We need a 6-inch wafer cassette for wet benches: an open rack that carries 25 wafers, 150 x 0.675 mm with a 57.5 mm flat, on edge through etching, cleaning, rinsing and spin drying. Baths run up to 180 °C with HF, sulphuric, nitric and hydrochloric acid, peroxide, ammonia and KOH. It mustn't contaminate the wafers or carry puddles out, and neighbours mustn't touch when they lean. The dryer's rotor supports it at 1,000 rpm. People lift it all day, so keep it under 2 kg loaded. Bays are 200 wide, 160 long and 200 mm high. Leave room for a 45 x 25 mm ID mark.

It has to work with SEMI E1 equipment. Pitch is 4.76 mm, 114.2 ±0.25 over the row, with the first pocket 14.3 ±0.3 from the datum end. The indexer stands it on that end, guiding a 5 mm bar 91.5 mm above the feet; wafers must then lie level within 0.3 mm side to side. Fabs also turn an empty cassette over onto a full one: 4 mm pins and their holes sit on 156.0 x 134.5 mm, and must still engage with 50 K between the two. The transfer stand has a 3.5 mm rod across the middle of the row, its top 6 mm up, and an 80 mm wide comb that lifts wafers from below. Our handle has four hooks, 6 high and 5 mm long, coming in from both ends at the top corners. The bench robot has 4 mm thick fingers that come in from the sides near the far end.

We'll make about 10,000 a year. It's a premium product, but there's no assembly crew. We're a plastics moulding shop with money for one tool, and the widest sprue we can take is 5.8 mm.

**Design reasoning**

**What the brief fixes**

The row, datum end, bar, pins and rod are interfaces. The material, the way a wafer is held, the liquid paths and the lifting features are mine to choose. Each wafer weighs 28 g, so 25 weigh 0.70 kg and load the cassette with 7 N. The load cases are upright in a hot bath, lifted full by the handle, lying on the datum end, and turned over on a second cassette.

**Design decisions**

1. **One piece of unfilled PFA.** HF rules out quartz. Polypropylene is too soft at 180 °C, and ammonia and KOH attack PVDF. PTFE survives every bath but can't be injection moulded. Milling it would mean 50 pockets each, or 500,000 a year. PFA resists the whole list, melts at 305 °C and can be moulded. I leave out pigment and filler, since they could leach.

2. **No joints.** The alternative is two end plates joined by four slotted rods. That makes eight joints, each a crevice for acid, and the pitch then depends on how well the rods line up. One moulding has neither problem and needs no assembly crew.

3. **Walls that turn in under the wafer.** Straight walls with a floor would carry the wafers but block the comb. Instead the walls stand nearly upright down to 61 mm above the feet, then slope in at 45° to two foot rails. The rails are 89.2 mm apart just above their rounded feet and 88.9 mm at the narrowest place below the row, so the 80 mm comb passes.

4. **Two crowned seats per wafer.** An R8 crown at the foot of each pocket meets the wafer's edge 49.2 mm either side of the middle. This sets the wafer's centre 92 mm above the feet and its top at 167 mm, 4.5 mm below the flange tops, so an inverted cassette doesn't land on the wafers. The sloping pocket floors stay 0.7 mm clear of the round edge, so only the seats carry weight unless a flat lies there.

5. **Pockets that guide without gripping.** Each floor is nominally 1.5 mm wide, against a 0.675 mm wafer, and narrows to 1.15 mm at the knee for draft. The flanks flare by 1.5° on the upright wall, which keeps them off the wafer's faces. The teeth are 11.4 mm deep with round noses. Their tops fall inward at 20° and are pitched like roofs, so a slightly misplaced wafer is led in.

6. **A level stretch for the indexer.** The core needs draft on the tooth flanks, but draft where a wafer bears would tilt it. From 87 to 95 mm above the feet, around the wafer's widest point, the flanks have no draft. A wafer shifted 1.2 mm sideways then tilts by 2.4 × tan 1.5° = 0.06 mm. A flat to the side lies 5.7 mm further in, which makes it (2.4 + 5.7) × tan 1.5° = 0.21 mm. With flanks flared by 2.5° that would be 0.35 mm, more than the indexer allows.

7. **Slots in the pocket floors.** Each pocket has an upper and a lower wash slot on each side, 100 in all. They are 1.5 mm wide at the floor and open outward by 6° a side, so the steel can withdraw. A solid band between the rows ties the wall together. On it, lands 0.4 mm proud and 151.8 mm apart keep the wafer's edge off the upper slots' lips. A 6 x 12 mm window on each side drains the corner behind the last tooth.

8. **A narrow datum instead of a flat end.** A full flat end wall would bear wherever it had warped. The crossbar and two upright ribs stand 5.4 mm out from a web, and only their faces and the ends of the top flanges touch the indexer. The bar is 5 mm thick at its root and centred 91.5 mm up. An arch opens the web below 79 mm. The other end has a closed wall with a 53 x 29 mm marking field.

9. **Pins left, holes right.** Turned over, each cassette's pins meet the other's holes, and the flanges are the stop. The near hole is 4.5 mm long, giving 0.5 mm of play to line up the pockets. The far one is 6 mm long, for a warmer mate. Both are 5.2 mm wide. The width governs: 1.2 mm / (156 mm × 0.00012 per K) = 64 K, below about 100 °C. The holes go right through, so they drain.

10. **Lifting at the corners.** A fixed handle would be in the way of the inverted cassette. Notches about 7 mm high and 5.5 mm deep, under four corner pads, take the hooks. If only two hooks bear, each lifts 8.6 N at up to 9.4 mm from the side wall: 81 N·mm on a section 10 mm wide and 5.2 mm thick gives 1.8 MPa, against 29 MPa strength at room temperature. Wings on the closed wall leave a 5 mm channel for the robot's fingers.

11. **Even walls.** The wall is 4.3 mm thick behind the upright pocket floors and 2.8 mm on the slope; the rails are 5 to 5.4 mm above their rounded feet. The corner posts are necked to 4.0 and 3.8 mm against sink. The flanges are 5.1 mm thick where they leave the wall and 3 mm at the edge. A lengthwise rib stiffens each side wall. The rotor supports the cassette, so I add no thickness for spinning. Each flange also has a tab underneath and a relief beside it, which thins the edge to 1.5 mm.

**Making it**

- One single-cavity tool in nickel alloy, which withstands the corrosive fumes of molten PFA. The cassette is moulded upside down.
- The main core forms the pockets, seats, flange tops, pins and holes. Inner walls open upward by 0.6°, and tooth flanks have 0.4° outside the level stretch.
- Two side slides form the wash slots, ribs and handle notches. Two end slides form the H-shaped end and the marking field.
- The fixed half forms the feet and the way between them. Under the closed wall it meets the core at 5°, so the steels don't rub as they close.
- A 5.8 mm sprue feeds a 60 x 4 mm fan gate on the inside of each rail. The gates are milled off flush.

**Order of work**

Nothing is bought in or assembled.

1. Mould, draw the slides, open the tool and push the piece off the core.
2. Mill off the feed and remove flash.
3. Let it settle on a fixture, then gauge the first pocket, pitch, bar and pins.
4. Try it with dummy wafers and a second cassette.
5. Wash, dry and bag it in a cleanroom.

**Check against the brief**

- *25 wafers from above:* met; about 1.2 mm free each side at the lands.
- *Chemicals, 180 °C:* met by the choice of PFA. Sag during long hot soaks is to be tested. PFA slowly takes up chemicals, so each cassette should stay with one bath.
- *No contamination:* to be tested by leaching mouldings.
- *No puddles:* to be tested in a rinse trial.
- *Leaning neighbours:* estimated at least 0.9 mm apart at the top, 0.6 mm with flats to one side; to be tested.
- *Spin drying:* to be tested in the rotor.
- *Loaded mass:* met; 1.06 + 0.70 = 1.76 kg.
- *Bay:* met; 177.8 x 143.1 x 175.7 mm with pins, and about 2% more at 180 °C.
- *ID mark:* met; 53 x 29 mm field.
- *Pitch and first pocket:* drawn at 4.76 and 14.3 mm; to be tested on mouldings. Shrinkage is the main risk: our shop's figure is 2%, the trade's is 4%, and that difference is 2.3 mm over the row. A test plaque must settle it before steel is cut.
- *Indexer bar:* met; 5 mm thick at the root, 91.5 mm up.
- *Level within 0.3 mm:* met as drawn; 0.06 mm with flats toward the mouth or feet, 0.21 mm with a flat to the side. Warp is to be tested on mouldings. Flanks this close to the wafer may hold more liquid, which the rinse trial must cover.
- *Inverted transfer at 50 K:* met as drawn below about 100 °C; pins engage up to 64 K. From 100 to 150 °C PFA expands by about 0.00018 per K, which leaves only 43 K, and hotter pairs have less. The buyer must say how hot the pair can be; above 100 °C the holes must be wider, and above 150 °C the far ones longer too. Sliding wafers across between a warm and a cold cassette is to be tested.
- *Rod and comb:* met; the notch is 3.9 mm wide at its narrowest and 6.4 mm high, and the comb has 4.4 mm each side.
- *Handle and robot fingers:* met for fit; hooks and fingers clear their notches and channels. Lifting a full cassette at 180 °C is to be tested.
- *One tool, 5.8 mm sprue:* one tool forms the whole shape; filling it through this sprue is to be tested. A 60 s fill passes 8.2 cm³/s, and 4Q/πr³ gives about 430 per second in the sprue, enough to risk melt fracture. Before steel is cut, this must be compared with the critical shear rate of the chosen grade. If it's too fast, we need an easier-flowing grade or a slower fill that a flow calculation shows won't freeze. The first trial must check the skin.
- *10,000 a year:* to be tested; 2,000 working hours leave 12 minutes a piece.
- *Cost:* not costed.

design.py (build123d, millimetres) builds the pieces and their assembly, and ends with product, the parts list, where each made piece names the folder of its shop programs. Its other words: order: each copy with the way it comes from, and how far; carries: the load of its use; yearly: how many are made in a year; spec: the ratings, loads, sizes and flows of such a product.

FILE: design.py
"""150 mm PFA wafer cassette with 25 pockets: x across, y from the H-bar face, z up from the feet."""
from functools import cache
from math import radians, sin, tan

from build123d import *


WIDTH, LENGTH, HEIGHT = 177.8, 143.1, 171.5
WALL, EDGE_R = 4, 0.8
DRAFT, SLIDE_DRAFT, SHUT_OFF = 0.6, 2, 5

# Pockets at the SEMI E1 pitch, for SEMI M1 wafers of 150 x 0.675. The x of a leaning wall is that at the top
POCKETS, PITCH = 25, 4.76
FIRST = 14.3
SIDE_X, POST_X = 81.5, 65.6
KNEE_Z, SLOPE = 61, 45  # below the knee the pockets run inward along the slope
TOOTH_H, SLOPE_TOOTH_H, TOE_R, BEVEL = 11.4, 7.8, 4, 20
FLOOR_X, FLOOR_W, FLANK, SLOPE_FLANK = 77.2, 1.5, 1.5, 6
ROOF_FLANK, ROOF_H, ROOF_GAP, MOUTH_FLARE = 20, 4.2, 1, 12  # lead-in on top of the teeth
# The flanks are parallel to the H-bar face round the wafer's middle, which is where it bears, so that it lies level.
# Over and under that stretch they have draft for the core, and the floors narrow to 1.15 at the knee
LEVEL_L, TOOTH_DRAFT, ROOT_FLANK, ROOT_H = 8, 0.4, 45, 1.5
# A seated wafer's rim touches only crowned seats and lands 151.8 apart, which stand proud of the wash slots' lips
WAFER_D, WAFER_Z, CROWN_R, CROWN_ANGLE = 150, 92, 8, 41
LAND_H, LAND_RAMP, LAND_R = 0.4, 1.2, 4
END_TOOTH_T, GUTTER_W = 2.6, 10  # a gutter parts each end tooth from its end wall

# Wash slots
UPPER_SLOT_ZS, LOWER_SLOT_L, SLOT_FLARE, SLOT_DRAFT = (87, 118), 32, 35, 6
DRAIN_Y, DRAIN_Z, DRAIN_W, DRAIN_H = 135.6, 40.5, 6, 12

# Foot rails, with the locating notch of SEMI E1 carriers
RAIL_IN, RAIL_FOOT, RAIL_OUT, RAIL_Z, RAIL_R = 44.6, 49.5, 50.5, 31.5, 1.5
LEDGE_X, LEDGE_Z = 44.9, 12.5
VEE_W, VEE_H, SEAT_D, SEAT_H = 18, 4.5, 4, 6.5

# H-bar end: crossbar and ribs end in the SEMI E1 datum plane, y = 0
WEB_Y, PANEL_Y, CORNER_R = 5.4, 9, 2.5
WEB_LOW, WEB_TOP, ARCH_R = 79, 104.5, 4.5
GUSSET_X, GUSSET_Z, GUSSET_R = 43.5, 155, 2
BAR_Z, BAR_T = 91.5, 5
RIB_X, RIB_T, RIB_LOW = 68.8, 6, 50.5
FRONT_NECK_X, BACK_NECK_X, ROOT_R = 69.6, 69.4, 1

# Closed end
BACK_X, BACK_LOW, BACK_TOP, BACK_R, BACK_CHAMFER = 70.6, 26, 150, 4, 4
COVE_W, COVE_TOP = 3.5, 157
WING_X, WING_LOW, WING_R = 79, 96, 1.5
FIELD_W, FIELD_H, FIELD_R, FIELD_Z = 53, 29, 4, 91
FIELD_DEPTH = 0.5

# Top flanges and what lies under them
FLANGE_T = 5.3  # 5.5 would sink where it meets the wall
EDGE_DROP, PAD_X, CLIP_Y = 2, 80.3, 14.2
NOTCH_Z, NOTCH_DEPTH, NOTCH_RISE = 158.2, 5.7, 1
PIN_X, PIN_SPAN, PIN_D, PIN_H, PIN_R = 78, 134.5, 4, 4.2, 1.5
HOLE_W, HOLE_LS = 5.2, (4.5, 6)  # the near hole lines up the pockets, the rest is room for a warmer mate
TAB_X, TAB_Y, TAB_T, TAB_LOW = 87.5, 14, 2.6, 157.3
RELIEF_L, RELIEF_Z = 20, 168
STIFFENER_X, STIFFENER_Z = 87, 143
STIFFENER_L, STIFFENER_T, STIFFENER_RAMP = 113, 3.5, 12

LEAN, TAPER = tan(radians(DRAFT)), tan(radians(SLIDE_DRAFT))
POCKET_YS = [FIRST + k * PITCH for k in range(POCKETS)]
MIDDLE, LAST = POCKET_YS[POCKETS // 2], POCKET_YS[-1]
PIN_YS = (LENGTH - PIN_SPAN) / 2, (LENGTH + PIN_SPAN) / 2
PAD_Z, EDGE_Z = HEIGHT - FLANGE_T, HEIGHT - EDGE_DROP
STANDING = (Align.CENTER, Align.MIN)


def leaning(x, z):
    """The point (x, z) on a wall that stands at x at the top."""
    return x - (HEIGHT - z) * LEAN, z


def across(y):
    """A plane for sketches in (x, z), which extrude toward the H-bar."""
    return Plane.XZ.offset(-y)


def at_knee(angle):
    """A plane through the knee of the pocket floors, square to a wall that leans by this angle."""
    return Plane(Location((leaning(FLOOR_X, KNEE_Z)[0], 0, KNEE_Z), (0, angle, 0)))


def comb(floor, flank, height):
    """Section through one row of pockets: floors on x = 0, flaring toward -x between round-nosed teeth."""
    reach, start = (PITCH - floor) / 2 / tan(radians(flank)), FIRST - PITCH / 2
    zigzag = [p for y in POCKET_YS for p in ((0, y - floor / 2), (0, y + floor / 2), (-reach, y + PITCH / 2))]
    with BuildSketch() as section:
        Polygon((-HEIGHT, start), (-reach, start), *zigzag, (-HEIGHT, LAST + PITCH / 2), align=None)
        fillet(section.vertices().group_by(Axis.X)[1].sort_by(Axis.Y)[1:-1], (reach - height) / (1 / sin(radians(flank)) - 1))
    return section.sketch


def drafted(up, down):
    """Upright pockets that narrow downward, from so far over to so far under their nominal section on z = 0."""
    with BuildPart() as row:
        with BuildSketch(Plane.XY.offset(-up)):
            add(comb(FLOOR_W, FLANK, TOOTH_H))
            offset(amount=up * tan(radians(TOOTH_DRAFT)), kind=Kind.INTERSECTION)
        extrude(amount=up + down, taper=TOOTH_DRAFT)
        mirror(about=Plane.XY, mode=Mode.REPLACE)
    return row.part


def pockets():
    """The right row, down the upright wall and on along the slope."""
    low = UPPER_SLOT_ZS[0]
    level = Location((leaning(FLOOR_X, low)[0], 0, low), (0, DRAFT, 0))
    roofs = Location((FLOOR_X, 0, HEIGHT), (0, 90 - BEVEL, 0)) * Pos(ROOF_H, 0) * comb(ROOF_GAP, ROOF_FLANK, ROOF_H)
    with BuildPart() as row:
        # Upper part, whose floors keep their width between chamfered roots; level stretch; lower part
        add(level * Pos(Z=LEVEL_L) * drafted(HEIGHT - low, 0))
        extrude(level * comb(FLOOR_W, ROOT_FLANK, ROOT_H), HEIGHT, mode=Mode.INTERSECT)
        extrude(level * comb(FLOOR_W, FLANK, TOOTH_H), LEVEL_L)
        add(level * drafted(0, low - BACK_LOW))
        with BuildPart():
            extrude(roofs, 2 * TOOTH_H, both=True)
            split(bisect_by=Plane((FLOOR_X, 0, HEIGHT - ROOF_H), z_dir=(-1, 0, tan(radians(MOUTH_FLARE)))))
        extrude(at_knee(SLOPE) * comb(FLOOR_W, SLOPE_FLANK, SLOPE_TOOTH_H), HEIGHT, both=True, mode=Mode.INTERSECT)
        # Land on the band, rounded off toward the upper wash slot, and seat on the rail
        with BuildSketch(across(LENGTH)) as bearing:
            land = FLOOR_X - LAND_H
            Polygon(leaning(FLOOR_X, 0), leaning(FLOOR_X, low), leaning(land, low - LAND_RAMP), leaning(land, 0), align=None)
            fillet(bearing.vertices().sort_by(Axis.Y)[-2], LAND_R)
            with Locations((0, WAFER_Z)), PolarLocations(WAFER_D / 2 + CROWN_R, 1, CROWN_ANGLE - 90):
                Circle(CROWN_R)
        extrude(amount=LENGTH, mode=Mode.SUBTRACT)
        for face in (Plane.YZ, Plane.XY.offset(BACK_LOW), -Plane.XY.offset(HEIGHT)):
            split(bisect_by=face)
    return row.part


@cache
def room():
    """The right half of the inside."""
    post = (POST_X, HEIGHT), (0, HEIGHT)
    with BuildPart() as inside:
        # Gutters down the slope, outside the end teeth
        with BuildSketch(at_knee(SLOPE)):
            for y, way in ((FIRST, -1), (LAST, 1)):
                with Locations((0, y + way * (FLOOR_W / 2 + END_TOOTH_T + GUTTER_W / 2))):
                    Trapezoid(GUTTER_W + 2 * GUTTER_W * TAPER, GUTTER_W, 90 - SLIDE_DRAFT, rotation=-90, align=(Align.CENTER, Align.MAX))
        extrude(amount=-KNEE_Z)
        for face in (Plane((POST_X, 0, HEIGHT), z_dir=(-1, 0, LEAN)), Plane.XY.offset(BACK_LOW)):
            split(bisect_by=face)
        # Well between the corner posts, down to the ledge on the rail
        with BuildSketch(across(LENGTH)) as well:
            knee = leaning(POST_X, KNEE_Z)
            toe = KNEE_Z - (knee[0] - LEDGE_X) / tan(radians(SLOPE))
            Polygon((0, LEDGE_Z), (LEDGE_X, LEDGE_Z), (LEDGE_X + (toe - LEDGE_Z) * LEAN, toe), knee, *post, align=None)
            fillet(well.vertices().sort_by_distance((LEDGE_X, toe, 0))[0], TOE_R)
        extrude(amount=LENGTH)
        # Inner faces of the H web and of the closed wall
        split(bisect_by=Plane((0, WEB_Y + WALL, BACK_LOW), z_dir=(0, 1, LEAN)))
        split(bisect_by=Plane((0, LENGTH - WALL, BACK_LOW), z_dir=(0, -1, LEAN)))
        # Under the closed wall the core shuts on the cavity, so the ledge's end leans more
        split(bisect_by=Plane((0, LENGTH - WALL, BACK_LOW), z_dir=(0, -1, tan(radians(SHUT_OFF)))))
        # Openings over both
        with BuildSketch(across(FIRST)) as gap:
            Polygon((0, WEB_TOP), (GUSSET_X, WEB_TOP), leaning(POST_X, GUSSET_Z), *post, align=None)
            fillet(gap.vertices().group_by(Axis.Y)[0].sort_by(Axis.X)[-1], GUSSET_R)
        with BuildSketch(across(LENGTH)):
            Polygon((0, BACK_TOP), (POST_X - BACK_CHAMFER, BACK_TOP), leaning(POST_X, BACK_TOP + BACK_CHAMFER), *post, align=None)
        extrude(amount=FIRST)
        # Cove in the corner of the closed wall, standing over its top
        with BuildSketch(Plane.XY.offset(COVE_TOP)):
            with Locations((leaning(POST_X, COVE_TOP)[0], LENGTH - WALL + (COVE_TOP - BACK_LOW) * LEAN)):
                Rectangle(COVE_W, COVE_W, rotation=45)
        extrude(amount=BACK_LOW - COVE_TOP, taper=-DRAFT, mode=Mode.SUBTRACT)
        add(pockets())
    return inside.part


def arch(top, radius):
    with BuildSketch() as section:
        Trapezoid(2 * RAIL_IN, top, 90 - DRAFT, align=STANDING)
        fillet(section.vertices().group_by(Axis.Y)[-1], radius)
    return section.sketch


@cache
def tunnel():
    """The way between the rails and under the closed wall."""
    with BuildPart() as way:
        extrude(across(LENGTH) * arch(BACK_LOW, BACK_R), LENGTH)
    return way.part


@cache
def window():
    """The arch in the H web, widening outward."""
    with BuildPart() as way:
        extrude(across(FIRST) * arch(WEB_LOW, ARCH_R), FIRST, taper=-DRAFT)
        split(bisect_by=Plane.XY.offset(LEDGE_Z))
    return way.part


def wash_slots():
    """Two slots through the floor of each pocket, widening outward."""
    with BuildSketch() as row:
        with Locations([(0, y) for y in POCKET_YS]):
            outer = FLOOR_W / 2 + 2 * WALL * tan(radians(SLOT_DRAFT))
            Polygon((0, -FLOOR_W / 2), (2 * WALL, -outer), (2 * WALL, outer), (0, FLOOR_W / 2), align=None)
    with BuildPart() as slots:
        extrude(at_knee(DRAFT) * row.sketch, HEIGHT)
        for z, way in zip(UPPER_SLOT_ZS, (1, -1)):
            split(bisect_by=Plane((leaning(FLOOR_X, z)[0], 0, z), z_dir=(tan(radians(SLOT_FLARE)), 0, way)))
        extrude(at_knee(SLOPE) * row.sketch, LOWER_SLOT_L, both=True)
    return slots.part


@cache
def flange():
    """The right top flange: clipped corners, a pad at each end, thinning toward its edge."""
    inner, edge = POST_X - 1, WIDTH / 2
    with BuildPart() as plate:
        with BuildSketch(across(LENGTH)) as section:
            Polygon((inner, PAD_Z), (edge, PAD_Z + (edge - inner) * LEAN), (edge, EDGE_Z), (SIDE_X, HEIGHT), (inner, HEIGHT), align=None)
            fillet(section.vertices().filter_by_position(Axis.X, SIDE_X, edge), EDGE_R)
        extrude(amount=LENGTH)
        with BuildSketch():
            Polygon((inner, 0), (PAD_X, 0), (edge, CLIP_Y), (edge, LENGTH - CLIP_Y), (PAD_X, LENGTH), (inner, LENGTH), align=None)
        extrude(amount=HEIGHT, mode=Mode.INTERSECT)
        fillet(plate.edges().filter_by(Axis.X).group_by(Axis.Z)[-1], EDGE_R)
    return plate.part


@cache
def pin_holes():
    """They take the pins of a second cassette (SEMI E1), and go right through, so that they drain."""
    with BuildPart() as holes:
        with BuildSketch(Plane.XY.offset(HEIGHT)):
            for y, length in zip(PIN_YS, HOLE_LS):
                with Locations((PIN_X, y)):
                    RectangleRounded(HOLE_W, length, PIN_D / 2)
        extrude(amount=-2 * FLANGE_T, taper=DRAFT)
        add(flange(), mode=Mode.INTERSECT)
    return holes.part


def make_cassette():
    with BuildPart() as cassette:
        # Right half: side wall, corner posts and end walls as one block
        with BuildSketch(Plane.XY.offset(EDGE_Z)) as plan:
            side, back = leaning(SIDE_X, EDGE_Z)[0], leaning(BACK_X, EDGE_Z)[0]
            corner = PANEL_Y + (side - BACK_NECK_X) * TAPER
            roots = (FRONT_NECK_X, PANEL_Y), (BACK_NECK_X, LENGTH - PANEL_Y), (BACK_NECK_X, LENGTH - WALL)
            Polygon((0, WEB_Y), (FRONT_NECK_X, WEB_Y), roots[0], (side, corner), (side, LENGTH - corner), *roots[1:],
                    (back, LENGTH - WALL + (back - BACK_NECK_X) * TAPER), (back, LENGTH), (0, LENGTH), align=None)
            fillet(plan.vertices().group_by(Axis.X)[-1], CORNER_R)
            fillet([plan.vertices().sort_by_distance(root)[0] for root in roots], ROOT_R)
            # Root of the end rib
            with Locations((FRONT_NECK_X + ROOT_R, WEB_Y + ROOT_R)):
                Rectangle(ROOT_R, ROOT_R, align=Align.MAX)
                Circle(ROOT_R, mode=Mode.SUBTRACT)
        extrude(amount=HEIGHT, dir=(-LEAN, 0, -1))

        # Pickup wing on the edge of the closed wall
        with BuildPart():
            with BuildSketch(across(LENGTH)) as wing:
                Polygon(leaning(BACK_X, WING_LOW - (WING_X - BACK_X) * TAPER), leaning(WING_X, WING_LOW),
                        leaning(WING_X, PAD_Z), leaning(BACK_X, PAD_Z), align=None)
                fillet(wing.vertices().sort_by(Axis.X)[-2], WING_R)
            extrude(amount=2 * WALL)
            split(bisect_by=Plane((BACK_NECK_X, LENGTH - WALL, EDGE_Z), z_dir=(-TAPER, 1, TAPER * LEAN)))

        # Slope and foot rail
        with BuildSketch(across(LENGTH)):
            top = RAIL_OUT + (HEIGHT - RAIL_Z) * tan(radians(SLOPE))
            Polygon((0, 0), (RAIL_FOOT, 0), (RAIL_OUT, RAIL_Z), (top, HEIGHT), (0, HEIGHT), align=None)
        extrude(amount=LENGTH, mode=Mode.INTERSECT)
        add(tunnel(), mode=Mode.SUBTRACT)
        fillet(cassette.edges().filter_by(Axis.Y).group_by(Axis.Z)[0], RAIL_R)
        add(window(), mode=Mode.SUBTRACT)

        # End rib and crossbar
        with BuildPart() as h_bar:
            with BuildSketch(across(WEB_Y)) as face:
                with Locations((RIB_X, (RIB_LOW + EDGE_Z) / 2)):
                    SlotOverall(EDGE_Z - RIB_LOW, RIB_T, rotation=90)
                with Locations((0, BAR_Z)):
                    Rectangle(2 * RIB_X, BAR_T)
                fillet(face.vertices().sort_by_distance((RIB_X, BAR_Z, 0))[:2], EDGE_R)
            extrude(amount=WEB_Y, taper=SLIDE_DRAFT)
            fillet(h_bar.edges().group_by(Axis.Y)[0], EDGE_R)
            split(bisect_by=Plane.YZ)

        # Handle notches at both ends
        with BuildPart(mode=Mode.SUBTRACT):
            with BuildSketch(Plane.YZ.offset(WING_X)):
                Polygon((-NOTCH_DEPTH, NOTCH_Z - NOTCH_RISE), (NOTCH_DEPTH, NOTCH_Z + NOTCH_RISE), (NOTCH_DEPTH, HEIGHT), (-NOTCH_DEPTH, HEIGHT), align=None)
            extrude(amount=POST_X - WING_X - 1, taper=DRAFT)
            mirror(about=across(LENGTH / 2))

        # Flange, with a relief and a tab under it
        add(flange())
        with BuildSketch(Plane.YZ.offset(WIDTH / 2)):
            with Locations((TAB_Y, RELIEF_Z)):
                Rectangle(RELIEF_L, FLANGE_T, align=(Align.MIN, Align.MAX))
        extrude(amount=SIDE_X - WIDTH / 2, taper=DRAFT, mode=Mode.SUBTRACT)
        with BuildSketch(Plane.YZ.offset(SIDE_X - 1)):
            with Locations((TAB_Y, TAB_LOW)):
                RectangleRounded(TAB_T, EDGE_Z - TAB_LOW, EDGE_R, align=STANDING)
        extrude(amount=TAB_X - SIDE_X + 1, taper=DRAFT)

        # Stiffener along the wall, ramped at both ends
        with BuildPart() as stiffener:
            root = SIDE_X - 1
            with BuildSketch(across(MIDDLE + STIFFENER_L / 2)):
                with Locations((root, STIFFENER_Z)):
                    Trapezoid(STIFFENER_T, STIFFENER_X - root, 90 - SLOT_DRAFT, rotation=-90, align=STANDING)
            extrude(amount=STIFFENER_L)
            for way in (-1, 1):
                split(bisect_by=Plane((root, MIDDLE + way * STIFFENER_L / 2, 0), z_dir=(-STIFFENER_RAMP, way * (root - STIFFENER_X), 0)))
            fillet(stiffener.faces().sort_by(Axis.X)[-1].edges().filter_by(Axis.Z), STIFFENER_RAMP)
            fillet(stiffener.faces().sort_by(Axis.X)[-1].edges().filter_by(Axis.Y), EDGE_R)

        # Drain behind the last tooth
        with BuildSketch(Plane.YZ.offset(BACK_X)):
            with Locations((DRAIN_Y, DRAIN_Z)):
                RectangleRounded(DRAIN_W, DRAIN_H, EDGE_R)
        extrude(amount=LEDGE_X + 1 - BACK_X, taper=DRAFT, mode=Mode.SUBTRACT)

        # Locating notch under pocket 13
        with BuildSketch(Plane.YZ.offset(RAIL_OUT)):
            with Locations((MIDDLE, 0)):
                Polygon((-VEE_W / 2, 0), (0, -VEE_H), (VEE_W / 2, 0), (0, VEE_H), align=None)
                SlotOverall(2 * SEAT_H, SEAT_D, rotation=90)
        extrude(amount=RAIL_IN - RAIL_OUT - 1, taper=DRAFT, mode=Mode.SUBTRACT)
        mirror(about=Plane.YZ)

        # Marking field
        with BuildSketch(across(LENGTH)):
            with Locations((0, FIELD_Z)):
                RectangleRounded(FIELD_W, FIELD_H, FIELD_R)
        extrude(amount=FIELD_DEPTH, taper=SLIDE_DRAFT, mode=Mode.SUBTRACT)

        # Transfer pins on the left, their holes on the right (SEMI E1)
        with BuildSketch(Plane.XY.offset(HEIGHT)):
            with Locations([(-PIN_X, y) for y in PIN_YS]):
                Circle(PIN_D / 2)
        extrude(amount=PIN_H, taper=SLIDE_DRAFT)
        fillet(cassette.edges().group_by(Axis.Z)[-1], PIN_R)
        add(pin_holes(), mode=Mode.SUBTRACT)

        # Inside, with its pockets, and wash slots
        for right in (room(), wash_slots()):
            add([right, right.mirror(Plane.YZ)], mode=Mode.SUBTRACT)
    return cassette.part


if __name__ == "__main__":
    assembly = Compound(children=[
        Location() * make_cassette(),  # Cassette-1
    ])

product = {
    "name": "150 mm PFA wafer cassette",
    "yearly": 10000,
    "pieces": {"Cassette": {"folder": "cassette", "material": "PFA", "finish": "#ecece8 plastic"}},  # unpigmented, milky and translucent
    "order": [{"put": ["Cassette-1"]}],
    "carries": [{"on": ["Cassette-1"], "newtons": 7}],  # 25 silicon wafers
    "spec": {
        "size": [WIDTH, LENGTH, HEIGHT + PIN_H],
        "mates": [["Cassette-1", "wafer slots 150"],
                  ["Cassette-1", "SEMI E1 H-bar", [0, 0, BAR_Z], [0, -1, 0]],
                  ["Cassette-1", "SEMI E1 transfer pins and holes", [0, LENGTH / 2, HEIGHT], [0, 0, 1]],
                  ["Cassette-1", "SEMI E1 rails and centre notch", [0, MIDDLE, 0], [0, 0, -1]]],
        "wafer": 150,
        "grams": 1060,
        "wetted": ["Cassette-1"],
        "meets": ["HF", "H2SO4", "HNO3", "HCl", "H2O2", "NH4OH", "KOH", "ultrapure water"],
        "range_c": [20, 220],
        "rpm": 1000,  # only while a spin dryer's rotor supports it
    },
}
